An institute that surveys glaciers on a high plateau needs an unmanned rover that tows an ice-depth radar. Today people walk these lines, over hidden crevasses and in thin air. The rover drives a planned route or is steered from camp. It must come to rest and stay there if its radio link, its power or its tow is lost.

The radar is the institute's own. It has a sender and a digitiser, each 40 × 88 × 22 mm over the lugs, and takes 24 V and 20 W in all. Its two resistance-wire dipoles each have two arms of 1.3 m and must lie on the snow along the line of travel. The camp has petrol and a small generator, but no workshop.

The maker is a small special-vehicle workshop with machining, sheet-metal, welding and finishing. Foundries, forges, moulders, rubber firms and electronics houses take outside work.

| Need | Target or limit |
|---|---|
| Volume | 2 a year |
| Cost, without the radar | €60,000 each |
| Mass with radar | 800 kg at most |
| Width of rover and radar, for the lorry | 2.1 m at most |
| Instruments on the roof | 40 kg |
| Mean pressure under any wheel or track, laden | 35 kPa at most |
| Clear height between the wheels or tracks | 250 mm |
| Slope, to climb and to hold without power | 20° |
| Speed on level snow | 15 km/h |
| Working day without refuelling | 8 h at 8 km/h |
| Turning circle with radar | 20 m at most |
| Tow pull | 2 kN |
| Dipole feed points | 1.5 m apart, and 1.5 m behind the rover |
| Air | −40 to +15 °C, up to 5,000 m |

The designer's answer:

**What the snow and the slope ask**

I aim at 625 kg with the radar. Adding up the pieces gives an estimate of about 690 kg, so I size for that plus 40 kg on the roof.

- Holding on 20°: 730 kg × 9.81 × sin 20° = 2.45 kN.
- Each corner carries about 1.7 kN.
- A working day: I assume snow drag of 0.3 of the weight and 0.5 kN of tow. At 2.2 m/s that is 5.8 kW at the belts, or about 8 kW at the engine with its alternator.

**Staying on top of the snow, and finding the energy**

| Choice | Taken | Alternative | Why it loses |
|---|---|---|---|
| Running gear | Four triangular track units | Four soft tyres | A 250 × 150 mm footprint under 1.7 kN gives 45 kPa |
| | | Two long tracks | They steer by skidding, which digs in and jerks the tow |
| Energy | Petrol, 35 l | Battery | 7 kW for 8 h is 56 kWh, about 370 kg at 150 Wh/kg before the cold takes its share |
| Drive | One engine with bought off-road gearing | Four electric drives | Four motors and controllers strain the price and still need a generator |
| Radar | Dragged frame | Boom on the rover | Feed points 1.5 m behind put a long overhang on the rear tracks |

The belts are 270 mm wide. The road wheels keep 400 mm of belt flat at the rear and 205 mm in front. That gives 16 kPa behind and 31 kPa in front. The front units are shorter because they must steer.

**From 55 N m to the belts**

A 35 kW twin drives a belt variator (2.44 at the start) and gears of 19.4. The axles are rated at 1,900 N m together. On a 143 mm belt radius that is 13 kN, or about 8 kN in the thin air at 5,000 m. Grip gives out before torque does. At 360 rpm the belts run at 19 km/h.

The transaxle and front differential are fixed to the frame, and half shafts reach the hubs. Carried on a solid rear axle, the transaxle would leave over 30 kg unsprung. A cardan shaft runs forward under the engine. From there to the front yoke an 80 mm guard tube keeps leads and hoses off it.

**Letting each track follow the ground**

The front has double wishbones with 80 mm of droop and 120 mm of bump. At the rear, a trailing arm takes the belt's thrust into the rear hoop and two radius rods hold the hub sideways.

Each track frame hangs on a second wheel bearing outboard of its sprocket and pitches ±15°. A sprung rod limits the pitch. It is anchored on the knuckle or rear carrier, so steering doesn't tilt the front tracks.

The rear hub stands 140 mm ahead of the middle of its road wheels, which would load the front pair most. Unequal springs on the rod correct this: (1,790 − 210) N × 0.13 m = 205 N m, pressing the tail down.

The hub journal is 35 mm outside and 24 mm inside the spline. If the outer wheels alone take a 3 g bump, 5.2 kN × 157 mm = 820 N m bends it, which is 250 MPa before the rise at its square shoulder. That calls for 42CrMo4. The shoulder's radius and fatigue are still to be worked out.

**Steering with a tail behind**

The motor gives 100 N m on a pinion of 20 mm radius. At 90% efficiency that is 4.5 kN at the rack, and on 115 mm arms 517 N m at the kingpins. I estimate 400 N m to scrub two braked tracks.

With the radar plugged in, software keeps the lock to 15°. The hitch then swings about 22°, well short of the steel cheeks at 33°. Sensors in the cheeks ease the lock or stop the rover earlier.

The hitch pin is the tow's fuse. It has two 3 mm necks, 14 mm² in all, and at 175 MPa in shear parts at about 2.5 kN. The radar plug then pulls off, the radar falls silent and the computer stops the rover.

**Radar on the snow**

The dipoles lie in rubber hoses 1.68 m apart. They run through acetal blocks with ramped noses, which ride over ridges. A laminate board carries the electronics and insulates the feeds. The metal crossbar runs square to the dipoles.

**Stopping without power**

The computer's heartbeat and a loop of stop buttons hold in two contactors, wired in series. When either drops, the engine stops. A spring then applies all four discs, with an estimated 0.9 kN at each belt. A second spring-applied brake on the pinion shaft gives 160 N m × 3.6 / 0.143 m = 4 kN.

A single contactor that welded shut would let the engine run on with the brakes held off, hence the second. Before each start the stop board closes each of them alone. If the ignition feed then comes live, the other has welded, and the rover stays where it is.

**Polyethylene at −40 °C**

Over 60 K, polyethylene shrinks by about 0.15 mm per metre and kelvin. On the sprocket's 90 mm bolt radius that is 0.8 mm. Its six drive sleeves therefore run in radial slots with 1 mm of play, which also keep it centred. The belly plate moves about 4 mm at its outer screws, and its slots allow 5 mm.

**Two a year: no moulds or dies**

One rover has 36 track wheels in two sizes. Seventy-two a year don't repay two moulds, so they are milled from plate. The same price limit rules out cast knuckles.

| Pieces | Material | Process | What it asks of the shape |
|---|---|---|---|
| Chassis | S355 tube, mostly 40 × 40 | Sawn, welded, painted | Straight members; a sleeve or plug where a screw meets a tube |
| Shell | 5052 sheet, 2 mm | Laser-cut, folded, welded | Flat facets |
| Knuckles, rear carriers | 6061-T6 | Milled and drilled | Flat web, bearing bored from one side |
| Hubs, main axles | 42CrMo4 | Turned | Round steps; hub broached |
| Track plates, 12 mm | 7075-T6 | Laser-cut | Flat outline with windows |
| Idlers, road wheels, sprockets | HDPE | Milled or routed | Pockets and tooth gaps open to the cutter |
| Wheel hubs | 6061-T6 | Turned | A flange takes the belt's side thrust, so the circlips don't |
| Pitch trunnions | Phosphor bronze | Sawn, milled | Block and journal in one |
| Crossbar | 6061-T6 tube | Sawn, drilled | Bolted, so no weld softens it |
| Radar housings | 6061-T6 | Milled | Open-topped box |

Engine, gearing, half shafts, dampers, belts, steering rack, calipers, brake actuator and electronics units are bought. Coil springs, brake discs and the stop board are made to drawing.

**Leads and supply**

Steady loads add up to 56 A against a 70 A alternator. The 55 Ah battery covers steering peaks. The computer, motor bridge and radar supply sit in one heated box on rubber mounts. Rack leads unplug at its rear wall. In front, brake hoses and sensor leads bow out between the wishbones to leave slack for full lock.

**Building it and mending it in camp**

1. Weld the chassis, then fit transaxle, cardan shaft, differential, engine and steering.
2. Build each corner out to its track unit.
3. Fit hitch plate, brake unit, battery, tanks, radiator and electronics, then liners and belly plates.
4. Lower the shell, fit the rack, and hitch the radar.

Once the nut of the pitch rod's ball stud is off, a ring spanner reaches the four M10 bolts of a main axle, so a track unit comes off whole. With the far idler run back, an endless belt slides on from the side. The battery is lifted, moved inward and forward, and comes out between the nose struts through a 600 × 320 mm opening in the bonnet.

**Check against the brief**

| Target | Verdict |
|---|---|
| 2 a year | Met for pieces made to drawing: none needs its own mould or die. Whether the belts come from a stock mould is to be asked; if not, sprockets and wheels must suit a belt that does |
| €60,000 | Not costed: a priced parts list is needed before release; bought gearing, flat-cut plates and milled wheels serve it |
| 800 kg | Met on the estimate of 690 kg, though over my own aim; to be weighed |
| 2.1 m wide | Met: 1.75 m over the belts, 1.82 m over the crossbar, and the hose tails stay inside the limit |
| 40 kg on the roof | Met with the load over the two middle rungs: one alone, 1 m between its feet, sees 28 MPa, or 83 MPa at 3 g, against a yield of about 170 MPa. The welds at its feet see half that at most, against 65 MPa |
| 35 kPa | Met on level snow, on the estimate: 31 kPa under the front tracks. Facing down 20° it comes near the limit, to be tested: with the centre of mass over 0.58 m up it is missed, and the front road wheels must stand further apart |
| 250 mm clear | Met standing level, the drawbar apart, which slopes to about 190 mm between the rear tracks: 258 mm under the nuts of the pitch rods' ball studs. Missed at full bump, where the belly comes down to about 230 mm and the hitch to about 195 mm. Whether 250 mm must hold there and under the drawbar too is a question for the institute: it would take 55 mm less bump travel, or a frame that much higher, and a cranked drawbar |
| 20° slope | Holding: 3.6 kN estimated from the discs against 2.5 kN, to be tested. Climbing: torque suffices, 8 kN at 5,000 m against 5 kN with drag and tow; grip to be tested |
| 15 km/h | To be tested: geared for 19 km/h; on the assumed drag 15 km/h takes about 14 kW, and some 20 kW are left at 5,000 m |
| 8 h | To be tested: 8 kW at 0.45 l/kWh gives 9.7 h |
| 20 m circle | Met: about 17 m at 15° of lock |
| 2 kN tow | To be tested: the pin parts at about 2.5 kN at 175 MPa, but at 2.9 kN at the 207 MPa usual for 6061-T6. At that strength the necks must shrink to 2.8 mm. A batch is to be pulled and the necks set to suit |
| Feed points | Met in planned turns: 1.68 m apart, and 2.08 m behind on a straight line. Turns set the drawbar's length: in the tightest, one feed point comes to 1.58 m behind. With 150 mm less it would come to 1.47 m, and at 24° of swing, where the sensors ease the lock, to 1,377 mm. There the drawbar as it is gives 1,377 mm + 150 mm × cos 24° = 1,514 mm. Missed at 28°, where the rover stops, with 1.38 m: that stop must come at 24°, in place of the easing, or the drawbar grow by 140 mm |
| −40 °C, 5,000 m | Slots cover the shrinkage of sprockets and belly plates. The wheels' grip on their hubs, the toughness of the welds, cold start, dampers and cooling are to be tested |
| Stop on lost link, power or tow | To be tested, fault by fault. Nothing in the model ends the heartbeat on a lost link yet; the software must |
| Planned or remote driving | Not shown: the hardware is drawn, the software is still to be written |
| Dipoles on the snow | Missed on hard snow: the frame tilts up 2° forward, so the front arms end 1.42 m × tan 2° = 50 mm above it. The drawbar must be angled to lay the frame flat |
| Radar units, 24 V, 20 W | Met: 88 mm long in 100 mm of housing, on a 50 W supply |

The weak spots stay open. The short front tracks press twice as hard as the rear ones. A hose block that catches bends the crossbar: 2.5 kN × 0.435 m over 5.9 cm³ is 184 MPa, and I estimate 220 MPa at its holes, close to yield. It also pulls the hitch sideways with 1.32 kN, 0.83 m ahead of the fork: over the drawbar's 4.3 cm³ that is 254 MPa, and about 280 MPa with its slope and the pull along it, against a yield of 355 MPa. At 2.9 kN the crossbar's holes would see 255 MPa, past the 240 MPa at which 6061-T6 may yield. The pin must therefore not come out stronger than planned.

Until the institute has answered, the model keeps the bump travel and frame height that miss 250 mm at full bump.

design.py (build123d, millimetres) builds the pieces and their assembly, and ends with product, the parts list, where each made piece names the folder of its shop programs. Its other words: bodies: what moves as one, the first standing still; joins: how the copies of a body hold; joints: a tree, each at 0 in the pose drawn; stops: copies that meet at the end of a range; loops: pins that close a linkage; couples: gears, screws, belts and cables; rolls: how it runs on the floor; springs: their two ends; cables: drawn only; order: each copy with the way it comes from, and how far; show: about six seconds of the product at work; along: threaded on before the wire is fixed; carries: the load of its use; yearly: how many are made in a year; spec: the ratings, loads, sizes and flows of such a product; drives: what moves each axis; tools: tool points with their payload. Part 1 of 6:

FILE: design.py
"""Four-track glacier radar rover with its towed antenna frame. x to the right, y forward, z up; the origin is on the snow under the rear axle."""

import functools
import math
from collections import defaultdict
from contextlib import contextmanager

from build123d import *


# ---------------------------------------------------------------- Main sizes

WHEELBASE = 2000
TRACK_X = 740  # middle of each belt
HUB_Z = 405
KINGPIN_X = 575
PIVOT_X = 150  # inner joints of wishbones, tie rods and half shafts
LINK_DROP = 60  # inner joints above the outer ones
AXLE_Z = HUB_Z + LINK_DROP
LINK = math.hypot(KINGPIN_X - PIVOT_X, LINK_DROP)
FLOOR_Z = 380  # middle of the floor tubes
PIVOT_HOLE = 12.2  # for the M12 pivot bolts
EYE = 40  # width of every ball and pivot sleeve
MOUTH = EYE + 0.4  # of every clevis, until its bolt draws the ears in

# ---------------------------------------------------------------- Features that the pieces share

RIGHT, AHEAD, UP = Vector(1, 0, 0), Vector(0, 1, 0), Vector(0, 0, 1)
SIDES = {"left": -1, "right": 1}
CUT = Mode.SUBTRACT
PITCH = {3: 0.5, 4: 0.7, 5: 0.8, 6: 1, 8: 1.25, 10: 1.5, 12: 1.75, 16: 2, 20: 2.5}
CLEAR = {3: 3.4, 4: 4.5, 5: 5.5, 6: 6.6, 8: 9, 10: 11, 12: 12.5, 16: 17}
S235, S355, ALLOY_STEEL, STAINLESS = "mild steel S235", "structural steel S355", "alloy steel 42CrMo4", "stainless steel 304"
AL_SHEET, AL_PLATE, AL_SECTION, AL_STRONG, ACETAL = "aluminium 5052-H32", "aluminium 6061-T6", "aluminium 6063-T6", "aluminium 7075-T6", "acetal (POM)"
RED, LIME, BLACK, WHITE, BRIGHT, ZINC = "#b81a26 paint", "#b4c42c paint", "black paint", "white paint", "aluminium", "zinc steel"
PIECES = {}


def title(maker):
    return maker.__name__.removeprefix("make_").replace("_", " ").capitalize()


def made(material, finish, **more):
    """Lists the piece as made in the shop."""
    def listed(maker):
        PIECES[title(maker)] = {"folder": maker.__name__.removeprefix("make_"), "material": material, "finish": finish, **more}
        return maker
    return listed


def bought(name, material, finish, grams, **more):
    """Lists the piece as bought."""
    def listed(maker):
        PIECES[title(maker)] = {"bought": name, "material": material, "finish": finish, "grams": grams, **more}
        return maker
    return listed


def thread(d, start, end, male=False, pitch=None):
    return {"male": male, "d": d, "pitch": pitch or PITCH[d], "from": list(start), "to": list(end)}


def at(origin, z=UP, x=None):
    """A place with its z along z, and its x as near to x as can be."""
    z = Vector(z).normalized()
    x = Vector(x if x is not None else RIGHT if abs(z.X) < 0.9 else AHEAD)
    return Location(Plane(Vector(origin), x - z * x.dot(z), z))


def sided(point, side):
    x, y, z = point
    return Vector(side * x, y, z)


def spot(place, *point):
    return (place * Pos(*point)).position


def way(place, *direction):
    return spot(place, *direction) - place.position


def grid(xs, ys):
    return [(x, y) for x in xs for y in ys]


def both(size):
    return (-size, size)


def ring(d, count, start=0):
    return [(d / 2 * math.cos(a), d / 2 * math.sin(a)) for a in (math.radians(start + 360 * k / count) for k in range(count))]


def pairs(loop):
    return list(zip(loop, [*loop[1:], loop[0]]))


def outline(points, radius=0, plane=Plane.XY):
    """A sketch of a polygon, its corners rounded."""
    with BuildSketch(plane, mode=Mode.PRIVATE) as sketch:
        Polygon(*(points if sum(a[0] * b[1] - b[0] * a[1] for a, b in pairs(points)) > 0 else points[::-1]), align=None)
        if radius:
            fillet(sketch.vertices(), radius)
    return sketch.sketch


def slab(points, low, high, radius=0, plane=Plane.XY, mode=Mode.ADD):
    """Extrudes a polygon from low to high above its plane."""
    extrude(outline(points, radius, plane.offset(low)), high - low, dir=plane.z_dir, mode=mode)


def block(xs, ys, zs, radius=0, plane=Plane.XY, mode=Mode.ADD):
    slab([(xs[0], ys[0]), (xs[1], ys[0]), (xs[1], ys[1]), (xs[0], ys[1])], *zs, radius, plane, mode)


def boss(d, low, high, points=((0, 0),), plane=Plane.XY, mode=Mode.ADD):
    with BuildSketch(plane.offset(low), mode=Mode.PRIVATE) as sketch:
        with Locations(*points):
            Circle(d / 2)
    extrude(sketch.sketch, high - low, dir=plane.z_dir, mode=mode)


def bore(d, low, high, points=((0, 0),), plane=Plane.XY):
    boss(d, low, high, points, plane, CUT)


def slots(width, play, low, high, points, fixed=(0, 0)):
    """Slots with so much play either way, which let a piece shrink toward its fixed point."""
    with BuildSketch(Plane.XY.offset(low), mode=Mode.PRIVATE) as sketch:
        with Locations(*[Pos(x, y) * Rot(Z=math.degrees(math.atan2(y - fixed[1], x - fixed[0]))) for x, y in points]):
            SlotCenterToCenter(2 * play, width)
    extrude(sketch.sketch, high - low, dir=UP, mode=CUT)


def turned(*profile, plane=Plane.XY, mode=Mode.ADD):
    """Revolves a profile of (diameter, z) or (diameter, z, chamfer) about the plane's normal."""
    corners, points = [Vector(p[0] / 2, p[1]) for p in profile], []
    for k, (corner, given) in enumerate(zip(corners, profile)):
        beside = (corners[k - 1], corners[(k + 1) % len(corners)])
        points += [corner + (other - corner).normalized() * given[2] for other in beside] if len(given) > 2 else [corner]
    section = Plane(plane.origin, plane.x_dir, -plane.y_dir)
    revolve(outline([(p.X, p.Y) for p in points], plane=section), Axis(plane.origin, plane.z_dir), mode=mode)


def hexagon(flats):
    return ring(flats / math.cos(math.radians(30)), 6)


SPLINE_MINOR, SPLINE_MAJOR, SPLINE_TEETH, SPLINE_PLAY = 22, 24, 22, 0.2  # DIN 5480 24 x 1 x 22


def spline(play=0):
    """The corners of a splined bore, or with play those of its shaft. The involute flanks are drawn straight."""
    tooth = [(SPLINE_MINOR, -0.34), (SPLINE_MAJOR, -0.16), (SPLINE_MAJOR, 0.16), (SPLINE_MINOR, 0.34)]  # diameter, part of a pitch
    return [p for corners in zip(*[ring(d - play, SPLINE_TEETH, 360 * part / SPLINE_TEETH) for d, part in tooth]) for p in corners]


def hoop(wheels, grow=0, plane=Plane.XY):
    """A sketch of what a taut band encloses. wheels: (x, y, radius), anticlockwise."""
    with BuildSketch(plane, mode=Mode.PRIVATE) as sketch:
        with BuildLine():
            normals = []
            for (x0, y0, r0), (x1, y1, r1) in pairs(wheels):
                angle = math.atan2(y1 - y0, x1 - x0) - math.acos((r0 - r1) / math.hypot(x1 - x0, y1 - y0))
                normals.append(angle)
                Line(*[(x + (r + grow) * math.cos(angle), y + (r + grow) * math.sin(angle)) for x, y, r in ((x0, y0, r0), (x1, y1, r1))])
            for k, (x, y, r) in enumerate(wheels):
                CenterArc((x, y), r + grow, math.degrees(normals[k - 1]), math.degrees(normals[k] - normals[k - 1]) % 360)
        make_face()
    return sketch.sketch


ALONG_X = Plane.YZ  # sketch (y, z), extrude along x
ALONG_Y = Plane.ZX  # sketch (z, x), extrude along y


class Member:
    """A sawn length of stock from a to b. start and end are the normals of slanted cuts; across is the way of the section's width."""

    def __init__(self, section, a, b, start=None, end=None, across=None):
        self.section, self.a, self.b = section, Vector(a), Vector(b)
        self.length = (self.b - self.a).length
        plane = Plane(at(self.a, self.b - self.a, across))
        self.across = plane.x_dir
        cuts = [UP if n is None else Vector(*[Vector(n).dot(d) for d in (plane.x_dir, plane.y_dir, plane.z_dir)]) for n in (start, end)]
        self.cuts = [n / n.Z for n in cuts]

    def place(self, side=1, y=0, z=0):
        return at(sided(self.a, side) + (0, y, z), sided(self.b - self.a, side), sided(self.across, side))

    def saw(self):
        s = self.section
        with BuildSketch(Plane.XY.offset(-100), mode=Mode.PRIVATE) as sketch:
            if s["type"] == "polygon":
                Polygon(*s["outline"], align=None)
                Circle(s["core"] / 2, mode=CUT)
                for chamber in s["holes"][1:]:
                    Polygon(*chamber, align=None, mode=CUT)
            elif s["type"] == "channel":
                Rectangle(s["w"], s["h"], align=(Align.CENTER, Align.MIN))
                with Locations((0, s["wall"])):
                    Rectangle(s["w"] - 2 * s["wall"], s["h"], align=(Align.CENTER, Align.MIN), mode=CUT)
            elif s["type"] == "rect":
                Rectangle(s["w"], s["h"])
            elif s["type"] == "box":
                RectangleRounded(s["w"], s["h"], s["r"])
                RectangleRounded(s["w"] - 2 * s["wall"], s["h"] - 2 * s["wall"], s["r"] - s["wall"], mode=CUT)
            else:
                Circle(s["d"] / 2)
                if "wall" in s:
                    Circle(s["d"] / 2 - s["wall"], mode=CUT)
        extrude(sketch.sketch, self.length + 200)
        split(bisect_by=Plane((0, 0, 0), z_dir=self.cuts[0]), keep=Keep.TOP)
        split(bisect_by=Plane((0, 0, self.length), z_dir=self.cuts[1]), keep=Keep.BOTTOM)

    def drill(self, d, direction, *points, start=-80):
        """Cross holes through points of the product."""
        for point in points:
            bore(d, start, 80, plane=Plane(self.place().inverse() * at(point, direction)))


def box_tube(w, h, wall):
    return {"type": "box", "w": w, "h": h, "wall": wall, "r": wall + 1}


def round_tube(d, wall):
    return {"type": "tube", "d": d, "wall": wall}


def facet_plane(facet):
    """The plane of a flat polygon that runs anticlockwise seen from outside."""
    normal = sum((Vector(a).cross(Vector(b)) for a, b in pairs(facet)), Vector())
    return Plane(facet[0], Vector(facet[1]) - Vector(facet[0]), normal)


def onto(point, direction, *facet):
    """Where the line from point along direction meets the facet's plane."""
    plane, point = facet_plane(facet), Vector(point)
    return point + direction * ((plane.origin - point).dot(plane.z_dir) / direction.dot(plane.z_dir))


def shared(a, b, facets):
    """The facet that has the edge from b to a."""
    return next((f for f in facets if any((p - b).length + (q - a).length < 0.01 for p, q in pairs(f))), None)


class Folded:
    """Sheet that lies on the outside of flat facets and is bent where they meet. It stops short of the facets beside it, to which it is welded."""

    def __init__(self, facets, thickness, radius, beside=(), side=1, relief=0):
        def handed(group):
            return [[sided(p, side) for p in f][::side] for f in group]
        self.facets, self.beside, self.thickness, self.radius, self.relief = handed(facets), handed(beside), thickness, radius, relief

    def crease(self, facet, a, b, others):
        """The angle by which the next facet falls away beyond the edge a b; None at a free edge."""
        other = shared(a, b, others)
        if other is None:
            return None
        n, m = facet_plane(facet).z_dir, facet_plane(other).z_dir
        return math.atan2(n.cross(m).dot((b - a).normalized()), n.dot(m))

    def hangs_on(self, child, parent):
        """Each facet is bent from the first one that it meets; against the others it is slit."""
        return parent is next((f for f in self.facets[:self.facets.index(child)] if any(shared(a, b, [f]) for a, b in pairs(child))), None)

    def flat(self, facet):
        """The corners of what stays flat of a facet."""
        normal, lines = facet_plane(facet).z_dir, []
        for a, b in pairs(facet):
            other, bend, seam, back = shared(a, b, self.facets), self.crease(facet, a, b, self.facets), self.crease(facet, a, b, self.beside), 0
            if other and not (self.hangs_on(other, facet) or self.hangs_on(facet, other)):
                back = 0.25
            elif other:
                back = (self.radius + self.thickness * (bend < 0)) * math.tan(abs(bend) / 2)
            elif seam is not None and seam < 0:
                back = self.thickness * math.tan(-seam / 2)
            inward = normal.cross((b - a).normalized())
            lines.append((a + inward * back, (b - a).normalized(), inward))
        return [p + d * ((q - p).dot(n) / d.dot(n)) for (p, d, _), (q, _, n) in pairs([lines[-1], *lines[:-1]])]

    def bends(self):
        """Each bend as (parent, child, angle, the parent's edge, the child's edge). It runs as far as both edges do, less the relief at the corners."""
        for i, parent in enumerate(self.facets):
            for k, (a, b) in enumerate(pairs(parent)):
                if (child := shared(a, b, self.facets)) and self.hangs_on(child, parent):
                    m = min(range(len(child)), key=lambda n: (child[n] - b).length)
                    along, edges = (b - a).normalized(), (pairs(self.flat(parent))[k], pairs(self.flat(child))[m][::-1])
                    ends = max(p.dot(along) for p, _ in edges) + self.relief, min(q.dot(along) for _, q in edges) - self.relief
                    yield i, self.facets.index(child), self.crease(parent, a, b, [child]), *[[p + along * (end - p.dot(along)) for end in ends] for p, _ in edges]

    def fold(self):
        parts = [Solid.extrude(Face(Wire.make_polygon(self.flat(f))), facet_plane(f).z_dir * self.thickness) for f in self.facets]
        for i, _, angle, (a, b), _ in self.bends():
            normal, along = facet_plane(self.facets[i]).z_dir, (b - a).normalized()
            rise = normal * self.thickness
            axis = Axis(a - normal * self.radius, along) if angle > 0 else Axis(a + rise + normal * self.radius, -along)
            parts.append(Solid.revolve(Face(Wire.make_polygon([a, b, b + rise, a + rise])), abs(math.degrees(angle)), axis))
        add(parts)

    def pierce(self, facet, d, *points):
        """Holes of diameter d in a facet; a pair of points gives a slot."""
        plane = facet_plane(self.facets[facet])
        with BuildSketch(plane, mode=Mode.PRIVATE) as sketch:
            for point in points:
                ends = [tuple(plane.to_local_coords(p))[:2] for p in (point if isinstance(point, list) else [point])]
                if len(ends) == 2:
                    SlotCenterPoint((Vector(ends[0]) + Vector(ends[1])) / 2, ends[1], d)
                else:
                    with Locations(*ends):
                        Circle(d / 2)
        extrude(sketch.sketch, self.thickness + 1, both=True, mode=CUT)

    def window(self, facet, points, radius):
        plane = facet_plane(self.facets[facet])
        slab([tuple(plane.to_local_coords(Vector(p)))[:2] for p in points], -1, self.thickness + 1, radius, plane, CUT)


def inset(facet, by):
    """The facet with every edge moved inward."""
    normal = facet_plane(facet).z_dir
    inward = [normal.cross((b - a).normalized()) for a, b in pairs(facet)]
    return [p + (inward[k - 1] + inward[k]) * (by / (1 + inward[k - 1].dot(inward[k]))) for k, p in enumerate(facet)]


def across(*half):
    """A facet over the middle of the rover, from its right-hand corners."""
    return [*half, *[sided(p, -1) for p in half[::-1]]]


def strip(profile, width):
    """Facets of a strip of that width along y, bent to a profile of (x, z); its metal lies to the left of the profile's way."""
    return [[Vector(a[0], -width / 2, a[1]), Vector(b[0], -width / 2, b[1]), Vector(b[0], width / 2, b[1]), Vector(a[0], width / 2, a[1])] for a, b in zip(profile, profile[1:])]


# ---------------------------------------------------------------- Standard parts

FLATS = {6: 10, 8: 13, 10: 16, 12: 18, 16: 24}
HEX_HEAD = {6: 4, 8: 5.3, 10: 6.4, 12: 7.5, 16: 10}
CAP_HEAD = {3: (5.5, 2.5), 4: (7, 3), 5: (8.5, 4), 6: (10, 5), 8: (13, 6), 10: (16, 8), 12: (18, 10)}  # diameter, key
BUTTON_HEAD = {5: (9.5, 2.75, 3), 6: (10.5, 3.3, 4), 8: (14, 4.4, 5)}  # diameter, height, key
FLANGE = {8: 18, 10: 22, 16: 34}
NUT_HEIGHT = {6: 5.2, 8: 6.8, 10: 8.4, 12: 10.8, 16: 14.8}
STANDARDS = {"Cap screw": "ISO4762", "Button screw": "ISO7380", "Bolt": "ISO4017", "Flange screw": "DIN6921",
             "Nut": "ISO4032", "Thin nut": "ISO4035", "Lock nut": "ISO7040", "Flange nut": "DIN6926"}


def make_screw(kind, d, length):
    with BuildPart() as part:
        boss(d, -length, 0)
        if kind == "Cap screw":
            head, key = CAP_HEAD[d]
            boss(head, 0, d)
            slab(hexagon(key), d / 2, d, mode=CUT)
        elif kind == "Button screw":
            head, height, key = BUTTON_HEAD[d]
            turned((0, 0), (head, 0), (head, height / 4), (0.75 * d, height), (0, height))
            slab(hexagon(key), height / 3, height, mode=CUT)
        elif kind == "Flange screw":
            boss(FLANGE[d], 0, 2)
            slab(hexagon(FLATS[d]), 2, d)
        else:
            slab(hexagon(FLATS[d]), 0, HEX_HEAD[d])
    return part.part


def make_nut(kind, d):
    height = d / 2 if kind == "Thin nut" else NUT_HEIGHT[d]
    with BuildPart() as part:
        slab(hexagon(FLATS[d]), 0, height)
        if kind == "Lock nut":
            boss(0.9 * FLATS[d], height, height + 0.3 * d)
        if kind == "Flange nut":
            boss(FLANGE[d], 0, 3)
        bore(d, 0, 2 * d)
    return part.part


def plain_ring(inner, outer, width):
    with BuildPart() as part:
        boss(outer, 0, width)
        bore(inner, 0, width)
    return part.part


WASHERS = {4: ("Small washer", 1), 6: ("Plate washer", 1.6), 8: ("Belly washer", 2)}  # piece, thickness


@bought("ISO 7093 large washer M4", "steel", ZINC, 1)
def make_small_washer():
    return plain_ring(4.3, 12, WASHERS[4][1])


@bought("ISO 7093 large washer M6", "steel", ZINC, 3)
def make_plate_washer():
    return plain_ring(6.4, 18, WASHERS[6][1])


@bought("ISO 7093 large washer M8", "steel", ZINC, 6)
def make_belly_washer():
    return plain_ring(8.4, 24, WASHERS[8][1])


def coil(spring):
    """The room that a compression spring takes as fitted."""
    return plain_ring(spring["outer"] - 2 * spring["wire"], spring["outer"], spring["fitted_length"])


BALL_D, ROD_END_D, ROD_END_WIDTH = 28, 38, 14
ROD_END_SEAT, ROD_END_TIP = 40, 66  # from the ball to the link's face, and to the end of the shank
ROD_END = "male rod end M16, heat-treated alloy steel, PTFE lined, wide ball 12 x 40"


def wide_ball():
    with BuildPart() as part:
        Sphere(BALL_D / 2)
        spacer = [(15.5, 12), (24, 17), (24, EYE / 2, 0.8), (0, EYE / 2)]  # its flare spreads the bolt's force on aluminium
        turned(*spacer, *[(d, -z, *lead_in) for d, z, *lead_in in spacer[::-1]])
        bore(12.1, *both(EYE / 2))
    return part.part


@bought(ROD_END, "steel", ZINC, 120, threads=[thread(16, (24, 0, 0), (ROD_END_TIP, 0, 0), True)])
def make_rod_end():
    with BuildPart() as part:
        boss(ROD_END_D, *both(ROD_END_WIDTH / 2))
        turned((0, 15), (13, 15), (13, 20), (16, 24), (16, ROD_END_TIP), (0, ROD_END_TIP), plane=ALONG_X)
        Sphere(BALL_D / 2 + 0.05, mode=CUT)
    return part.part


@bought(ROD_END, "steel", "steel", 65)
def make_rod_end_ball():
    return wide_ball()


def ball_stud(ball, neck, collar, seat, screw, length):
    """The ball is at the origin; its collar bears seat below it."""
    with BuildPart() as part:
        Sphere(ball / 2)
        boss(neck, -seat, 0)
        slab(hexagon(collar), -seat, 5 - seat)
        turned((0, -seat), (screw, -seat), (screw, -seat - length, 1), (0, -seat - length))
    return part.part


# The corner's weight presses the ball into the closed end of the housing, and the housing's flange onto the wishbone
BALL_JOINT = "sealed load-carrying suspension ball joint, ball 28, press-in housing 36, forged M16 stud, 20 kN"
JOINT_D, JOINT_SEAT, JOINT_GROOVE, JOINT_STUD = 36, (-4, 15), (34, 1.85), 22  # DIN 471 groove


@bought(BALL_JOINT, "steel", "blackened steel", 150)
def make_ball_joint_housing():
    (low, high), (groove, width), tight = JOINT_SEAT, JOINT_GROOVE, JOINT_D + 0.06
    with BuildPart() as part:
        turned((0, low - 3.5), (44, low - 3.5), (44, low), (tight, low), (tight, high, 0.5), (groove, high), (groove, high + width), (JOINT_D - 0.2, high + width),
               (JOINT_D - 0.2, high + 5, 0.5), (0, high + 5))
        Sphere(BALL_D / 2 + 0.05, mode=CUT)
    return part.part


@bought(BALL_JOINT, "steel", "steel", 155, threads=[thread(16, (0, 0, -EYE / 2), (0, 0, -EYE / 2 - JOINT_STUD), True)])
def make_ball_joint_stud():
    return ball_stud(BALL_D, 15, 27, EYE / 2, 16, JOINT_STUD)


@bought("DIN 471 circlip 36 x 1.75", "spring steel", "blackened steel", 5, flexible=True)
def make_ball_joint_circlip():
    return circlip(JOINT_GROOVE[0] + 9, 1.75)


# The stud passes through its knuckle or carrier. A nut on the open inboard side draws the collar tight, while a key holds the tip: 72 kN keep it shut up to 420 N m
SOCKET_END = "angle ball joint with M16 socket, ball 32 and forged through stud 20 x 45 with M16 end, 35 kN"
SOCKET_END_FACE, SOCKET_BALL, SOCKET_SEAT = 50, 32, 18
SOCKET_SHANK_D, SOCKET_SHANK, SOCKET_STUD = 20, 45, 70


@bought(SOCKET_END, "steel", ZINC, 280, threads=[thread(16, (SOCKET_END_FACE, 0, 0), (25, 0, 0))])
def make_socket_end():
    with BuildPart() as part:
        turned((0, -10), (44, -10), (44, 20, 6), (0, 20))
        turned((0, 15), (19, 15), (19, 22.5), (26, 24), (26, SOCKET_END_FACE), (16, SOCKET_END_FACE), (16, 25), (0, 25), plane=ALONG_X)
        Sphere(SOCKET_BALL / 2 + 0.05, mode=CUT)
    return part.part


@bought(SOCKET_END, "steel", "steel", 315, threads=[thread(16, (0, 0, -SOCKET_SEAT - SOCKET_SHANK), (0, 0, -SOCKET_SEAT - SOCKET_STUD), True)])
def make_socket_end_ball():
    seat, step, tip, shank = -SOCKET_SEAT, -SOCKET_SEAT - SOCKET_SHANK, -SOCKET_SEAT - SOCKET_STUD, SOCKET_SHANK_D - 0.04
    with BuildPart() as part:
        Sphere(SOCKET_BALL / 2)
        turned((0, 0), (22, 0), (22, seat + 5), (36, seat + 5), (36, seat), (shank, seat), (shank, step, 1), (16, step), (16, tip, 1), (0, tip))
        slab(hexagon(8), tip, tip + 6, mode=CUT)
    return part.part


@bought("ISO 8752 spring pin 8 x 40", "spring steel", "blackened steel", 9)
def make_spring_pin():
    return plain_ring(5, 8, 40)


def gland(size, way_through):
    with BuildPart() as part:
        turned((way_through, -8), (size, -8), (size, 4), (size + 3, 4), (size + 3, size + 4, 3), (way_through, size + 4))
        slab(hexagon(size + 4), 0, 4)
        bore(way_through, 0, 4)
    return part.part


@bought("cable gland M16x1.5, IP68, with a seal insert to suit its leads", "PA6", "black plastic", 6, threads=[thread(16, (0, 0, 0), (0, 0, -8), True, 1.5)])
def make_gland():
    return gland(16, 11)


FEED_GLAND, FEED_LEAD = (12, 1.5), 4


@bought("cable gland M12x1.5, IP68, with O-ring, closed on a round 4 lead", "PA6", "black plastic", 3, threads=[thread(FEED_GLAND[0], (0, 0, 0), (0, 0, -8), True, FEED_GLAND[1])])
def make_feed_gland():
    return gland(FEED_GLAND[0], FEED_LEAD)


@bought("cable gland M25x1.5, IP68, with a slit seal insert that has a hole for each lead", "PA6", "black plastic", 16, threads=[thread(25, (0, 0, 0), (0, 0, -8), True, 1.5)])
def make_large_gland():  # without its insert it passes a TNC plug
    return gland(25, 18)


ROUND_PLUG, COAX_PLUG = (16, 0.75), (11.1, 25.4 / 28)  # coupling threads: IEC 61076-2-106 M16, and TNC 7/16-28
ROUND_TAIL, COAX_TAIL = (16, 1.5), (12.7, 25.4 / 28)  # threads in the wall
SOCKET_TAIL, SOCKET_COLLAR, SOCKET_NOSE, PLUG_END = 10, 3, 11, 42


def socket_threads(tail, nose):
    return [thread(tail[0], (0, 0, 0), (0, 0, -SOCKET_TAIL), True, tail[1]), thread(nose[0], (0, 0, SOCKET_COLLAR), (0, 0, SOCKET_NOSE), True, nose[1])]


def plug_threads(nose):
    return [thread(nose[0], (0, 0, SOCKET_COLLAR), (0, 0, SOCKET_NOSE + 2), pitch=nose[1])]


def wall_socket(tail, nose):
    with BuildPart() as part:
        boss(tail[0], -SOCKET_TAIL, 0)
        slab(hexagon(round(tail[0]) + 4), 0, SOCKET_COLLAR)
        boss(nose[0], 0, SOCKET_NOSE)
    return part.part


def lead_plug(nose):
    with BuildPart() as part:
        turned((0, SOCKET_COLLAR), (nose[0] + 4, SOCKET_COLLAR, 0.5), (nose[0] + 4, 20, 1), (nose[0], 20), (nose[0], 32), (nose[0] - 4, PLUG_END), (0, PLUG_END))
        bore(nose[0], 0, SOCKET_NOSE + 2)
    return part.part


@bought("keyed bulkhead socket M16, 8 poles, IP67", "zinc", "black plastic", 18, threads=socket_threads(ROUND_TAIL, ROUND_PLUG))
def make_round_socket():
    return wall_socket(ROUND_TAIL, ROUND_PLUG)


@bought("keyed cable plug M16, 8 poles, IP67", "zinc", "black plastic", 30, threads=plug_threads(ROUND_PLUG))
def make_round_plug():
    return lead_plug(ROUND_PLUG)


@bought("TNC bulkhead socket, 50 ohm, IP67", "brass", "steel", 14, threads=socket_threads(COAX_TAIL, COAX_PLUG))
def make_coax_socket():
    return wall_socket(COAX_TAIL, COAX_PLUG)


@bought("TNC cable plug, 50 ohm, IP67", "brass", "steel", 16, threads=plug_threads(COAX_PLUG))
def make_coax_plug():
    return lead_plug(COAX_PLUG)


@bought("gland lock nut M16x1.5", "PA6", "black plastic", 1, threads=[thread(16, (0, 0, 0), (0, 0, 5), pitch=1.5)])
def make_gland_nut():
    with BuildPart() as part:
        slab(hexagon(22), 0, 5)
        bore(16, 0, 5)
    return part.part


PANEL_HOLE = 22.5  # IEC 60947-5-1 cut-out, for stop buttons and latches
CLINCH_HOLE = 8.7
PIECES["Clinch nut"] = {"bought": "CLINCH M6"}


def make_clinch_nut():
    with BuildPart() as part:
        turned((6, -0.9), (CLINCH_HOLE, -0.9), (CLINCH_HOLE, 0), (11, 0), (11, 4), (6, 4))
    return part.part


# ---------------------------------------------------------------- Shell: corners of the skin's inside, on the right

SKIN, SKIN_RADIUS = 2, 3
TAIL_X, SIDE_X = 235, 650
TAIL_TOP, TAIL_CREASE = Vector(TAIL_X, -231, 1144), Vector(TAIL_X, -299, 934)
TAIL_WAIST, TAIL_KNEE, TAIL_FOOT = Vector(TAIL_X, -236, 790), Vector(TAIL_X, -236, 613), Vector(TAIL_X, -169, 499)
RIDGE = Vector(590, 440, 1175)
WING_CREASE = Vector(545, -244, 934)
WING_TOP = onto(WING_CREASE, TAIL_TOP - TAIL_CREASE, *across(TAIL_TOP, RIDGE))
WING_LOW = onto((450, -197, 785), AHEAD, TAIL_CREASE, TAIL_WAIST, WING_CREASE)
WING_ROOT = onto((TAIL_X, -210, 731), AHEAD, TAIL_CREASE, TAIL_WAIST, WING_CREASE)
HIP = Vector(SIDE_X, 388, 897)
HIP_TOP = onto((SIDE_X, 440, 1124), AHEAD, WING_TOP, WING_CREASE, HIP)
HIP_LOW = Vector(SIDE_X, 464, 668)
ARCH_TOP = onto((509, 298, 722), RIGHT, WING_CREASE, WING_LOW, HIP)
ARCH_FOOT = onto((497, 358, 504), RIGHT, HIP, ARCH_TOP, HIP_LOW)
ARCH_LIP = Vector(-25, 0, 0)
SILL_REAR = onto((594, 493, 400), RIGHT, HIP, ARCH_TOP, HIP_LOW)
SIDE_LOW, SIDE_TOP = Vector(SIDE_X, 1164, 585), Vector(SIDE_X, 1373, 1035)
SILL_FRONT = onto((610, 1212, 392), RIGHT, HIP_LOW, SIDE_LOW, SILL_REAR)
BROW = Vector(550, 1510, 1094)
FENDER_TOP = Vector(500, 1901, 971)
FENDER_LOW = onto((460, 1975, 796), RIGHT, SIDE_TOP, SIDE_LOW, FENDER_TOP)
NOSE_TOP = Vector(300, 2290, 890)
NOSE_LOW = onto((280, 2330, 740), RIGHT, FENDER_TOP, FENDER_LOW, NOSE_TOP)
CHIN = Vector(170, 2260, 590)

TAIL = [across(b, a) for a, b in ((TAIL_TOP, TAIL_CREASE), (TAIL_CREASE, TAIL_WAIST), (TAIL_WAIST, TAIL_KNEE), (TAIL_KNEE, TAIL_FOOT))]
WING = [[TAIL_CREASE, WING_CREASE, WING_TOP, TAIL_TOP], [WING_ROOT, WING_LOW, WING_CREASE, TAIL_CREASE]]
QUARTER = [[WING_CREASE, HIP, HIP_TOP, WING_TOP], [WING_LOW, ARCH_TOP, HIP, WING_CREASE], [WING_TOP, HIP_TOP, RIDGE]]
ARCH = [[ARCH_FOOT, SILL_REAR, HIP_LOW, HIP, ARCH_TOP], [ARCH_FOOT + ARCH_LIP, ARCH_FOOT, ARCH_TOP, ARCH_TOP + ARCH_LIP + (ARCH_FOOT - ARCH_TOP) * 0.15]]
FLANK = [[HIP_LOW, SIDE_LOW, SIDE_TOP, HIP_TOP, HIP], [SILL_REAR, SILL_FRONT, SIDE_LOW, HIP_LOW], [HIP_TOP, SIDE_TOP, RIDGE]]
FENDER = [[SIDE_LOW, FENDER_LOW, FENDER_TOP, SIDE_TOP], [SIDE_TOP, FENDER_TOP, BROW], [FENDER_LOW, NOSE_LOW, NOSE_TOP, FENDER_TOP]]
EAVE = [RIDGE, SIDE_TOP, BROW]
ROOF = [across(RIDGE, BROW), EAVE, [sided(p, -1) for p in EAVE[::-1]]]
DECK = [across(TAIL_TOP, WING_TOP, RIDGE)]
BONNET = [across(a, b) for a, b in ((BROW, FENDER_TOP), (FENDER_TOP, NOSE_TOP), (NOSE_TOP, NOSE_LOW), (NOSE_LOW, CHIN))]
HANDED_FACETS = WING + QUARTER + ARCH + FLANK + FENDER
FACETS = TAIL + ROOF + DECK + BONNET + HANDED_FACETS + [[sided(p, -1) for p in f[::-1]] for f in HANDED_FACETS]
ROOF_UP = facet_plane(ROOF[0]).z_dir
ROOF_AHEAD = ROOF_UP.cross(RIGHT)

LOUVRE = 18
TAIL_LOUVRES = [(205, 998), (160, 1046)]  # half length, z
TAIL_GRIP = (150, 535)
WING_LOUVRES = [(258, 488, 998), (310, 490, 1046), (365, 492, 1094)]  # x from, x to, z
QUARTER_LOUVRES = [(222, 358, 973), (178, 365, 1032), (125, 372, 1091)]  # y from, y to, z
SHOULDER_LOUVRE = [(580, 90), (611, 370)]  # x, y of its ends
WING_SLIT = [(332, 1134), (323, 1114), (262, 1114)]  # x, z: beside the sign
CHEEK_SLOTS = (524, 540, 556)
GRILLE_SLOT, GRILLE = 24, {2: [(230, z) for z in (767, 799, 831, 863)], 3: [(150 + 20 * k, 620 + 29 * k) for k in range(4)]}  # facet: half length, z
HATCH, HATCH_LAP = (330, 190), 30  # half sizes; over the battery, the fuses and the brake reservoir
HATCH_PLACE = at(onto((0, (BROW.Y + FENDER_TOP.Y) / 2, 0), UP, *BONNET[0]), facet_plane(BONNET[0]).z_dir)
HATCH_SCREWS = grid((-270, 0, 270), both(HATCH[1] - HATCH_LAP / 2))
FILLER_PLACE, FILLER_D = at(onto((578, 1522, 0), UP, *FENDER[1]), facet_plane(FENDER[1]).z_dir), 50  # on the right, away from the exhaust
EARTH_SCREW = at(sided(onto((0, 1730, 805), RIGHT, *FENDER[0]), -1), sided(facet_plane(FENDER[0]).z_dir, -1))
TAIL_SCREW_X, TAIL_SCREW_Z = 215, (1100, 905)
SIGN = (590, 96)
FOOT_X, FOOT_Y, FOOT_BOLTS = 500, (570, 1435), 48  # the rack's feet on the roof
DECK_GLAND = (-330, 165)
ENTRY, ENTRY_SIZE = (535, 1040), (110, 96, 8)  # cable entry plate on the left flank: y, z
ENTRY_GLANDS, ENTRY_SCREWS = grid(both(20), (8,)), [(-42, -35), (42, 35)]
COVER_HALF, COVER_Y, COVER_LIP = 440, (500, 1400), 30
COVER_TOP_HALF, COVER_TOP_Y, COVER_RISE = 300, (830, 1200), 80
COVER_SCREW_X = 330
DOOR_LINING, DOOR_SEAL, DOOR_RISE = 1.5, 6, 20
DOOR_GAP = 4 + DOOR_LINING
DOOR_RIM = [Vector(SIDE_X + SKIN + DOOR_GAP, y, z) for y, z in ((615, 1086), (615, 760), (820, 632), (1155, 594), (1352, 1014))]
DOOR_LAP, DOOR_LIP = 32, 14  # the door over the edge of its opening, and its flat on the seal
DOOR_LINE = (DOOR_RIM[-1] - DOOR_RIM[0]).normalized()
HINGE_OUT, HINGE_UP, HINGE_ALONG = 10, 4.5, (190, 550)
LATCH = Vector(DOOR_RIM[0].X + DOOR_RISE + SKIN, 1215, 889)
SILL_SCREW = onto((0, 1180, 430), RIGHT, *FLANK[1])


def skin(facets, side=1):
    return Folded(facets, SKIN, SKIN_RADIUS, FACETS, side)


def on_roof(x, y, above=0):
    return onto((x, y, 0), UP, *ROOF[0]) + ROOF_UP * above


def foot_bolts(side, above=0):
    return [on_roof(side * FOOT_X, y, above) + ROOF_AHEAD * d for y in FOOT_Y for d in both(FOOT_BOLTS)]


def cover_screws(above=0):
    return [on_roof(x, y, above) for x, y in grid(both(COVER_SCREW_X), (COVER_Y[0] - 17, COVER_Y[1] + 17))]


def tail_screws(k):
    """Places on the inside of the tail's facet k, with z outward and x toward the middle."""
    return [at(onto((s * TAIL_SCREW_X, 0, TAIL_SCREW_Z[k]), AHEAD, *TAIL[k]), facet_plane(TAIL[k]).z_dir, -s * RIGHT) for s in (-1, 1)]


def slot_across(facet, half, z):
    return [onto((x, 0, z), AHEAD, *facet) for x in both(half)]


@made(AL_SHEET, RED)
def make_tail_panel():
    sheet = skin(TAIL)
    with BuildPart() as part:
        sheet.fold()
        sheet.pierce(0, LOUVRE, *[slot_across(TAIL[0], *louvre) for louvre in TAIL_LOUVRES])
        sheet.pierce(3, LOUVRE, slot_across(TAIL[3], *TAIL_GRIP))
        for k in (0, 1):
            sheet.pierce(k, CLEAR[6], *[place.position for place in tail_screws(k)])
    return part.part


@made(AL_SHEET, RED)
def make_tail_cheek():
    with BuildPart() as part:
        slab([*[(p.Y, p.Z) for p in (WING_ROOT, TAIL_WAIST, TAIL_KNEE, TAIL_FOOT)], (-138, TAIL_FOOT.Z), (-138, 560), (-190, 640)], *both(SKIN / 2))
        for z in CHEEK_SLOTS:
            block((-170, -145), (z - 3, z + 3), both(SKIN), 2, mode=CUT)
    return part.part


TAB = 8


@made(AL_SHEET, RED)
def make_tail_tab():
    with BuildPart() as part:
        block((TAIL_SCREW_X - TAIL_X, 14), both(18), (-TAB, 0))
        bore(6, -TAB, 0)
    return part.part


@made(AL_SHEET, WHITE)
def make_sign_plate():
    with BuildPart() as part:
        block(both(SIGN[0] / 2), both(SIGN[1] / 2), (0, SKIN), 4)
        bore(CLEAR[6], 0, SKIN, grid(both(TAIL_SCREW_X), (0,)))
    return part.part


def wing(side):
    sheet = skin(WING, side)
    with BuildPart() as part:
        sheet.fold()
        sheet.pierce(0, LOUVRE, *[[sided(onto((x, 0, z), AHEAD, *WING[0]), side) for x in ends] for *ends, z in WING_LOUVRES])
        slit = [sided(onto((x, 0, z), AHEAD, *WING[0]), side) for x, z in WING_SLIT]
        sheet.pierce(0, 6, slit[:2], slit[1:])
    return part.part


def quarter(side):
    sheet = skin(QUARTER, side)
    with BuildPart() as part:
        sheet.fold()
        sheet.pierce(0, LOUVRE, *[[sided(onto((0, y, z), RIGHT, *QUARTER[0]), side) for y in ends] for *ends, z in QUARTER_LOUVRES])
        sheet.pierce(2, 12, [sided(onto((x, y, 0), UP, *QUARTER[2]), side) for x, y in SHOULDER_LOUVRE])
    return part.part


def arch(side):
    with BuildPart() as part:
        skin(ARCH, side).fold()
    return part.part


def flank(side):
    sheet = skin(FLANK, side)
    with BuildPart() as part:
        sheet.fold()
        sheet.window(0, [sided(p, side) for p in inset(DOOR_RIM, DOOR_LAP)], 20)
        sheet.pierce(1, CLEAR[6], sided(SILL_SCREW, side))
        if side < 0:
            sheet.pierce(0, 36, [spot(ENTRY_PLACE, *p) for p in ENTRY_GLANDS])  # well clear of the leads
            sheet.pierce(0, CLINCH_HOLE, *[spot(ENTRY_PLACE, *p) for p in ENTRY_SCREWS])
    return part.part


def fender(side):
    sheet = skin(FENDER, side)
    with BuildPart() as part:
        sheet.fold()
        if side < 0:
            sheet.pierce(0, CLEAR[6], EARTH_SCREW.position)
        else:
            sheet.pierce(1, FILLER_D + 0.5, FILLER_PLACE.position)
    return part.part


def door_sheet(side):
    root = inset(DOOR_RIM, DOOR_LIP)
    face = [p + RIGHT * DOOR_RISE for p in inset(root, DOOR_RISE)]
    bevels, lips = [[[a, b, d, c] for (a, b), (c, d) in zip(pairs(outer), pairs(inner))] for outer, inner in ((root, face), (DOOR_RIM, root))]
    return Folded([face, *bevels, *lips], SKIN, SKIN_RADIUS, side=side, relief=1)


def door(side):
    sheet = door_sheet(side)
    with BuildPart() as part:
        sheet.fold()
        sheet.pierce(0, PANEL_HOLE, sided(LATCH, side))
    return part.part


@made(AL_SHEET, RED)
def make_left_wing():
    return wing(-1)


@made(AL_SHEET, RED)
def make_right_wing():
    return wing(1)


@made(AL_SHEET, RED)
def make_left_quarter():
    return quarter(-1)


@made(AL_SHEET, RED)
def make_right_quarter():
    return quarter(1)


@made(AL_SHEET, RED)
def make_left_arch():
    return arch(-1)


@made(AL_SHEET, RED)
def make_right_arch():
    return arch(1)


@made(AL_SHEET, RED)
def make_left_flank():
    return flank(-1)


@made(AL_SHEET, RED)
def make_right_flank():
    return flank(1)


@made(AL_SHEET, RED)
def make_left_fender():
    return fender(-1)


@made(AL_SHEET, RED)
def make_right_fender():
    return fender(1)


@made(AL_SHEET, RED)
def make_left_door():
    return door(-1)


@made(AL_SHEET, RED)
def make_right_door():
    return door(1)


@made(AL_SHEET, RED)
def make_roof():
    sheet = skin(ROOF)
    with BuildPart() as part:
        sheet.fold()
        sheet.window(0, across(on_roof(COVER_HALF - 20, COVER_Y[0] + 20), on_roof(COVER_HALF - 20, COVER_Y[1] - 20)), 40)
        sheet.pierce(0, CLEAR[8], *foot_bolts(-1), *foot_bolts(1))
        sheet.pierce(0, CLINCH_HOLE, *cover_screws())
    return part.part


DECK_GLAND_PLACE = at(onto((*DECK_GLAND, 0), UP, *DECK[0]), facet_plane(DECK[0]).z_dir)


@made(AL_SHEET, RED)
def make_deck():
    sheet = skin(DECK)
    with BuildPart() as part:
        sheet.fold()
        sheet.pierce(0, 16.5, DECK_GLAND_PLACE.position)
    return part.part


@made(AL_SHEET, RED)
def make_bonnet():
    sheet = skin(BONNET)
    with BuildPart() as part:
        sheet.fold()
        for facet, slots in GRILLE.items():
            sheet.pierce(facet, GRILLE_SLOT, *[slot_across(BONNET[facet], *slot) for slot in slots])
        sheet.window(0, across(*[spot(HATCH_PLACE, HATCH[0] - HATCH_LAP, y) for y in both(HATCH[1] - HATCH_LAP)]), 25)
        sheet.pierce(0, CLINCH_HOLE, *[spot(HATCH_PLACE, *p) for p in HATCH_SCREWS])
    return part.part


@made(AL_SHEET, RED)
def make_bonnet_hatch():
    with BuildPart() as part:
        block(both(HATCH[0]), both(HATCH[1]), (0, SKIN), 25)
        bore(CLEAR[6], 0, SKIN, HATCH_SCREWS)
    return part.part


def cover_sheet():
    rim = across(*[on_roof(COVER_HALF, y, SKIN) for y in COVER_Y])
    top = across(*[on_roof(COVER_TOP_HALF, y, SKIN + COVER_RISE) for y in COVER_TOP_Y])
    slopes = [[a, b, d, c] for (a, b), (c, d) in zip(pairs(rim), pairs(top))]
    lips = [[b, a, a + out, b + out] for (a, b), out in zip(pairs(rim)[1::2], (ROOF_AHEAD * COVER_LIP, ROOF_AHEAD * -COVER_LIP))]
    return Folded([top, *slopes, *lips], SKIN, SKIN_RADIUS, relief=1)


@made(AL_SHEET, RED)
def make_top_cover():
    sheet = cover_sheet()
    with BuildPart() as part:
        sheet.fold()
        sheet.pierce(5, CLEAR[6], *cover_screws())
    return part.part


@made("foam", "black rubber")
def make_door_seal():  # the door's lining squeezes it by a third
    with BuildPart() as part:
        slab([(p.Y, p.Z) for p in inset(DOOR_RIM, 2)], *both(DOOR_SEAL / 2), 12)
        slab([(p.Y, p.Z) for p in inset(DOOR_RIM, DOOR_LIP - 3)], *both(DOOR_SEAL / 2), 3, mode=CUT)
    return part.part


HINGE = "weld-on aluminium hinge 12 x 60 with stainless pin"  # x out from the flank, z along the pin


@bought(HINGE, AL_PLATE, RED, 14)
def make_hinge_foot():
    with BuildPart() as part:
        boss(6, -30, 30)
        for ends in ((-30, -15.1), (15.1, 30)):
            boss(12, *ends)
            block((-HINGE_OUT - DOOR_GAP, 0), both(2.5), ends)
    return part.part


@bought(HINGE, AL_PLATE, RED, 8)
def make_hinge_knuckle():
    with BuildPart() as part:
        boss(12, -15, 15)
        slab([(-2, -2), (3, 4), (SKIN - HINGE_OUT, HINGE_UP + 9), (SKIN - HINGE_OUT, HINGE_UP + 1)], *both(15))
        bore(6, -15, 15)
    return part.part


# The gas spring holds the open door with 10 N m against its weight's 6; it passes centre, and presses the shut door onto its seal with 3.5
GAS_SPRING = "gas spring 6/15, 80 stroke, 235 long, 120 N, eye ends, cold-rated"
DOOR_SWING, STAY_ALONG, STAY_LUG, STAY_PIN, STAY_GLAND = 80, 63, 10, 10, 125
STAY_HEAD, STAY_FOOT = Vector(-30, -82), Vector(-33, -252)  # out and up from the hinge line
LUGS_ALONG = STAY_ALONG - (STAY_PIN + STAY_LUG) / 2


def from_hinge(side, along, offset=Vector()):
    return sided(DOOR_RIM[0] + DOOR_LINE * along + RIGHT * (HINGE_OUT + offset.X) + RIGHT.cross(DOOR_LINE) * (HINGE_UP + offset.Y), side)


def stay_eye():
    boss(12, *both(STAY_PIN / 2 - 0.2), plane=ALONG_X)
    bore(6.1, *both(STAY_PIN), plane=ALONG_X)


@bought(GAS_SPRING, "steel", BLACK, 75)
def make_stay_tube():
    with BuildPart() as part:
        turned((0, 4), (7, 4), (7, 26), (15, 28), (15, STAY_GLAND + 10), (6.1, STAY_GLAND + 10), (6.1, STAY_GLAND), (12.1, STAY_GLAND), (12.1, 30), (0, 30))
        stay_eye()
    return part.part


@bought(GAS_SPRING, "steel", "chrome", 35)
def make_stay_rod():
    piston = (STAY_HEAD.rotate(Axis.Z, DOOR_SWING) - STAY_FOOT).length - STAY_GLAND
    with BuildPart() as part:
        boss(6, 4, piston)
        boss(12, piston, piston + 8)
        stay_eye()
    return part.part


def stay_lug(reach):
    """x runs from the pin to the skin."""
    with BuildPart() as part:
        slab([(reach, -20), (reach, 20), (reach - 4, 20), (-7, 8), (-7, -8), (reach - 4, -20)], *both(STAY_LUG / 2))
        bore(5, *both(STAY_LUG))
    return part.part


@made(AL_SHEET, RED)
def make_door_lug():
    return stay_lug(DOOR_RISE - HINGE_OUT - STAY_HEAD.X)


@made(AL_SHEET, RED)
def make_flank_lug():
    return stay_lug(-STAY_FOOT.X - HINGE_OUT - DOOR_GAP - SKIN)


@bought("ISO 7379 shoulder screw 6 x 10, M5", "steel", "blackened steel", 5, threads=[thread(5, (0, 0, -STAY_PIN), (0, 0, -STAY_PIN - 9.5), True)])
def make_shoulder_screw():
    with BuildPart() as part:
        turned((0, -STAY_PIN - 9.5), (5, -STAY_PIN - 9.5), (5, -STAY_PIN), (6, -STAY_PIN), (6, 0), (10, 0), (10, 4.5), (0, 4.5))
        slab(hexagon(3), 2, 4.5, mode=CUT)
    return part.part


LATCH_UNIT, LATCH_GRIP = "quarter-turn latch M22 with detents, square insert", DOOR_RISE + DOOR_GAP + 2 * SKIN


@bought(LATCH_UNIT, "zinc", BLACK, 45, threads=[thread(22, (0, 0, 0), (0, 0, -16), True, 1.5)])
def make_latch_body():
    with BuildPart() as part:
        block(both(15), both(15), (0, 8), 4)
        boss(22, -16, 0)
        bore(14.1, -16, 8)
    return part.part


@bought(LATCH_UNIT, "zinc", BLACK, 30, threads=[thread(5, (0, 0, -LATCH_GRIP - 3.5), (0, 0, -LATCH_GRIP + 8))])
def make_latch_spindle():
    with BuildPart() as part:
        boss(14, -LATCH_GRIP, 8)
        block(both(4), both(4), (-LATCH_GRIP - 3.5, 14))
        bore(5, -LATCH_GRIP - 3.5, -LATCH_GRIP + 8)
    return part.part


@bought("panel nut M22x1.5", "steel", ZINC, 9, threads=[thread(22, (0, 0, 0), (0, 0, 5), pitch=1.5)])
def make_panel_nut():
    with BuildPart() as part:
        slab(hexagon(27), 0, 5)
        bore(22, 0, 5)
    return part.part


# The cam's tail shoots a rod behind the flank at the door's lower rear edge, so that the one latch holds at two points
LATCH_CRANK, LATCH_BAR, LATCH_TIP, ROD_GUIDE = 32, (16, 8), 57, 8
LATCH_PIN, GUIDE_AT = [Vector(SIDE_X - LATCH_BAR[1] / 2, y, z) for y, z in ((LATCH.Y - LATCH_CRANK, LATCH.Z), (787, 714))]
LATCH_LINE = (GUIDE_AT - LATCH_PIN).normalized()
LATCH_ROD = Member({"type": "rect", "w": LATCH_BAR[1], "h": LATCH_BAR[0]}, LATCH_PIN - LATCH_LINE * 8, GUIDE_AT + LATCH_LINE * (LATCH_TIP - 7), end=LATCH_LINE + RIGHT * 1.7, across=RIGHT)


@made(AL_PLATE, BRIGHT)
def make_latch_rod():
    with BuildPart() as part:
        LATCH_ROD.saw()
        LATCH_ROD.drill(5, RIGHT, LATCH_PIN)
    return part.part


@made(AL_SHEET, RED)
def make_rod_guide():
    width, thickness = LATCH_BAR
    with BuildPart() as part:
        block((-thickness / 2 - 8, LATCH.X - SKIN - GUIDE_AT.X), both(width / 2 + 8), both(ROD_GUIDE / 2), 1)
        block((-thickness / 2 - 0.1, thickness / 2 + 0.5), both(width / 2 + 0.4), both(ROD_GUIDE), mode=CUT)
    return part.part


@made(AL_SHEET, RED)
def make_door_lining():  # welded to the lip all round, it closes the pan to a box that doesn't twist
    with BuildPart() as part:
        slab([(p.Y, p.Z) for p in inset(DOOR_RIM, 1)], *both(DOOR_LINING / 2), 6)
        bore(44, *both(DOOR_LINING), [(p.Y, p.Z) for p in (LATCH, GUIDE_AT, from_hinge(1, LUGS_ALONG, STAY_HEAD))])
    return part.part

@bought("ramped two-point cam for a quarter-turn latch, 8 mm square", STAINLESS, "stainless steel", 80)
def make_latch_cam():  # its ramps draw the door onto the seal
    with BuildPart() as part:
        block((-11, 62), both(11), (0, 4), 8)
        for s in (-1, 1):
            slab([(s * 4, 0), (s * 11, 0), (s * 11, 2.5)], 12, 62, plane=ALONG_X, mode=CUT)
        slab([(55, 0), (62, 0), (62, 2.5)], *both(11), plane=Plane.XZ, mode=CUT)
        block(both(4.1), both(4.1), (0, 4), mode=CUT)
        low, high, end = LATCH_BAR[1] + 0.2, LATCH_BAR[1] + STAY_PIN - 0.2, -LATCH_CRANK - 7
        slab([(-8, 0), (-8, 4), (-10, 4), (-10, high), (end, high), (end, low), (-15, low), (-15, 0)], *both(7), plane=Plane.XZ)
        bore(6.1, low, high, [(-LATCH_CRANK, 0)])
    return part.part


ENTRY_PLACE = at((-SIDE_X - SKIN, *ENTRY), -RIGHT, -AHEAD)


@made(ACETAL, "white plastic")
def make_entry_plate():
    with BuildPart() as part:
        block(both(ENTRY_SIZE[0] / 2), both(ENTRY_SIZE[1] / 2), (0, ENTRY_SIZE[2]), 8)
        bore(25, 0, ENTRY_SIZE[2], ENTRY_GLANDS)  # M25x1.5 gland threads
        bore(CLEAR[6], 0, ENTRY_SIZE[2], ENTRY_SCREWS)
    return part.part


# ---------------------------------------------------------------- Chassis: a welded tube frame

TUBE, HALF = box_tube(40, 40, 3), 20
LIGHT_TUBE = box_tube(40, 40, 2)  # in the hoops and their rails: 190 MPa at most in a bump of 3 g
PAD, BED = 8, 10  # plates; those that are tapped M8
PLUG_D, PLUG_HOLE = 14, 14.25  # sleeves and plugs, welded in wherever a screw meets a tube
FLOOR_LOW, FLOOR_TOP = FLOOR_Z - HALF, FLOOR_Z + HALF
KEEL_X, KEEL_Y = 100, (-84, WHEELBASE + 200)
HOOP_Y = (760, 1280)  # the two hoops round the middle bay
HOOP_STEP = HOOP_Y[1] - HOOP_Y[0]
TAIL_Y = KEEL_Y[0] + HALF
CROSS_Z, LONGERON_X = 1015, 350
BALL_SPAN = 170  # lower to upper wishbone
UPPER_Z, UPPER_Y = FLOOR_Z + BALL_SPAN, (WHEELBASE - 200, KEEL_Y[1])
TOWER_Z = 880
CLEVIS_REACH, CLEVIS_GAUGE = 30, 4
RACK_Y, RACK_BOLTS = WHEELBASE + 115, (-32, 28)
SILL_BOLT_Y, SILL_GAUGE = SILL_SCREW.Y, 6
RADIATOR_Z, RADIATOR_SCREWS, SILENCER_Z = 760, grid(both(KEEL_X), (-90, 60)), 790
HEADER_PLACE, HEADER_SCREWS = at((230, HOOP_Y[0] + 3 * HALF, CROSS_Z), AHEAD, -RIGHT), grid(both(85), (0,))
BEARER_X, BEARER_HOLES = (190, 410), 195
BAY_Y = sum(HOOP_Y) / 2
ROD_X, ROD_Z = 45, (365, 495)  # inner ends of the radius rods
ROD_Y = KEEL_Y[0] - EYE / 2
LINK_PLATE, TAIL_PLATE = 10, 15
HITCH = Vector(0, KEEL_Y[0] - EYE - LINK_PLATE - CLEVIS_REACH, 335)
HITCH_SOCKET = at((0, KEEL_Y[0] - EYE - LINK_PLATE, 418), -AHEAD)
ENGINE = Vector(0, 580, 620)
ENGINE_FEET = [*grid((-116,), both(132)), (178, 0)]
TRANSAXLE_FEET, DIFFERENTIAL_FEET = grid(both(64), (100, 325)), grid(both(64), (-85, 45))
TRAY_Y, TRAY, CRADLE_WINDOW = 1555, 6, 64
BATTERY_X, BATTERY = 130, (138, 229, 208)  # BCI group 22NF, which lifts out between the nose struts
STRAP_HOLES = BATTERY[1] / 2 + 22
FUSE_BOX, FUSE_BOX_HOLES = (-80, -120), grid((0,), both(75))
BRAKE_X, ACTUATOR_HOLES, CYLINDER_HOLES = -170, grid(both(38), (-190, -75)), grid(both(28), (130,))
GUARD_CLAMP_Y = (722, 1765)  # on the engine bed and on the service tray
POST_SCREWS, STUB_SCREWS = [(FOOT_X, HOOP_Y[1] + HALF, z) for z in (440, 860)], [(KEEL_X, UPPER_Y[0], z) for z in (440, 500)]  # for the liners
BELLY_STRIP_Y, BELLY_STRIP_HOLES = (330, 1700), grid(both(35), (-190, 200))

KEEL_RAIL = Member(TUBE, (KEEL_X, KEEL_Y[0], FLOOR_Z), (KEEL_X, KEEL_Y[1], FLOOR_Z))
KEEL_TIE = Member(TUBE, (HALF - KEEL_X, 0, 0), (KEEL_X - HALF, 0, 0))
OUTRIGGER = Member(TUBE, (KEEL_X + HALF, 0, FLOOR_Z), (FOOT_X + HALF, 0, FLOOR_Z))
SILL_RAIL = Member(LIGHT_TUBE, (FOOT_X, HOOP_Y[0] + HALF, FLOOR_Z), (FOOT_X, HOOP_Y[1] - HALF, FLOOR_Z))
ROOF_RAIL = Member(LIGHT_TUBE, on_roof(FOOT_X, FOOT_Y[0] - 65, -HALF), on_roof(FOOT_X, FOOT_Y[1] + 65, -HALF))
UNDER_RAIL = [p - ROOF_UP * 2 * HALF for p in ROOF[0]]
REAR_POST, FRONT_POST = [Member(LIGHT_TUBE, (FOOT_X, y, FLOOR_TOP), onto((FOOT_X, y, 0), UP, *UNDER_RAIL), end=ROOF_UP, across=AHEAD) for y in HOOP_Y]
CROSS_TUBE = Member(LIGHT_TUBE, (HALF - FOOT_X, 0, CROSS_Z), (FOOT_X - HALF, 0, CROSS_Z))
TAIL_POST = Member(TUBE, (KEEL_X, TAIL_Y, FLOOR_TOP), (KEEL_X, TAIL_Y, CROSS_Z - HALF), across=AHEAD)
TAIL_TUBE = Member(TUBE, (-LONGERON_X - HALF, TAIL_Y, CROSS_Z), (LONGERON_X + HALF, TAIL_Y, CROSS_Z))
LONGERON = Member(TUBE, (LONGERON_X, TAIL_Y + HALF, CROSS_Z), (LONGERON_X, HOOP_Y[0] - HALF, CROSS_Z))
REAR_BRACE = Member(round_tube(30, 2), (FOOT_X - 2 * HALF, HOOP_Y[0], FLOOR_TOP), (LONGERON_X, 480, CROSS_Z - HALF), UP, UP, UP)
STUB_POST = Member(TUBE, (KEEL_X, UPPER_Y[0] + HALF, FLOOR_TOP), (KEEL_X, UPPER_Y[0] + HALF, UPPER_Z - HALF), across=AHEAD)
UPPER_RAIL = Member(TUBE, (KEEL_X, UPPER_Y[0], UPPER_Z), (KEEL_X, UPPER_Y[1], UPPER_Z))
TOWER_POST = Member(TUBE, (KEEL_X, WHEELBASE, UPPER_Z + HALF), (KEEL_X, WHEELBASE, TOWER_Z + 2 * HALF), across=AHEAD)
NOSE_STRUT = Member(box_tube(30, 30, 3), (KEEL_X, HOOP_Y[1] + HALF, CROSS_Z), (KEEL_X, WHEELBASE - HALF, TOWER_Z), AHEAD, AHEAD, UP)
CRUSH_SLEEVE = Member(round_tube(PLUG_D, 2.5), (0, 0, 0), (0, 0, 2 * HALF))


@made(S355, BLACK)
def make_keel_rail():
    with BuildPart() as part:
        KEEL_RAIL.saw()
        KEEL_RAIL.drill(PLUG_HOLE, UP, *[(KEEL_X, RACK_Y + y, FLOOR_Z) for y in RACK_BOLTS])
    return part.part


@made(S355, BLACK)
def make_keel_tie():
    with BuildPart() as part:
        KEEL_TIE.saw()
    return part.part


@made(S355, BLACK)
def make_outrigger():
    with BuildPart() as part:
        OUTRIGGER.saw()
    return part.part


@made(S355, BLACK)
def make_sill_rail():
    with BuildPart() as part:
        SILL_RAIL.saw()
        SILL_RAIL.drill(PLUG_HOLE, UP, (FOOT_X, SILL_BOLT_Y, FLOOR_Z))
    return part.part


@made(S355, BLACK)
def make_roof_rail():
    with BuildPart() as part:
        ROOF_RAIL.saw()
        ROOF_RAIL.drill(PLUG_HOLE, ROOF_UP, *foot_bolts(1))
    return part.part


@made(S355, BLACK)
def make_rear_post():
    with BuildPart() as part:
        REAR_POST.saw()
    return part.part
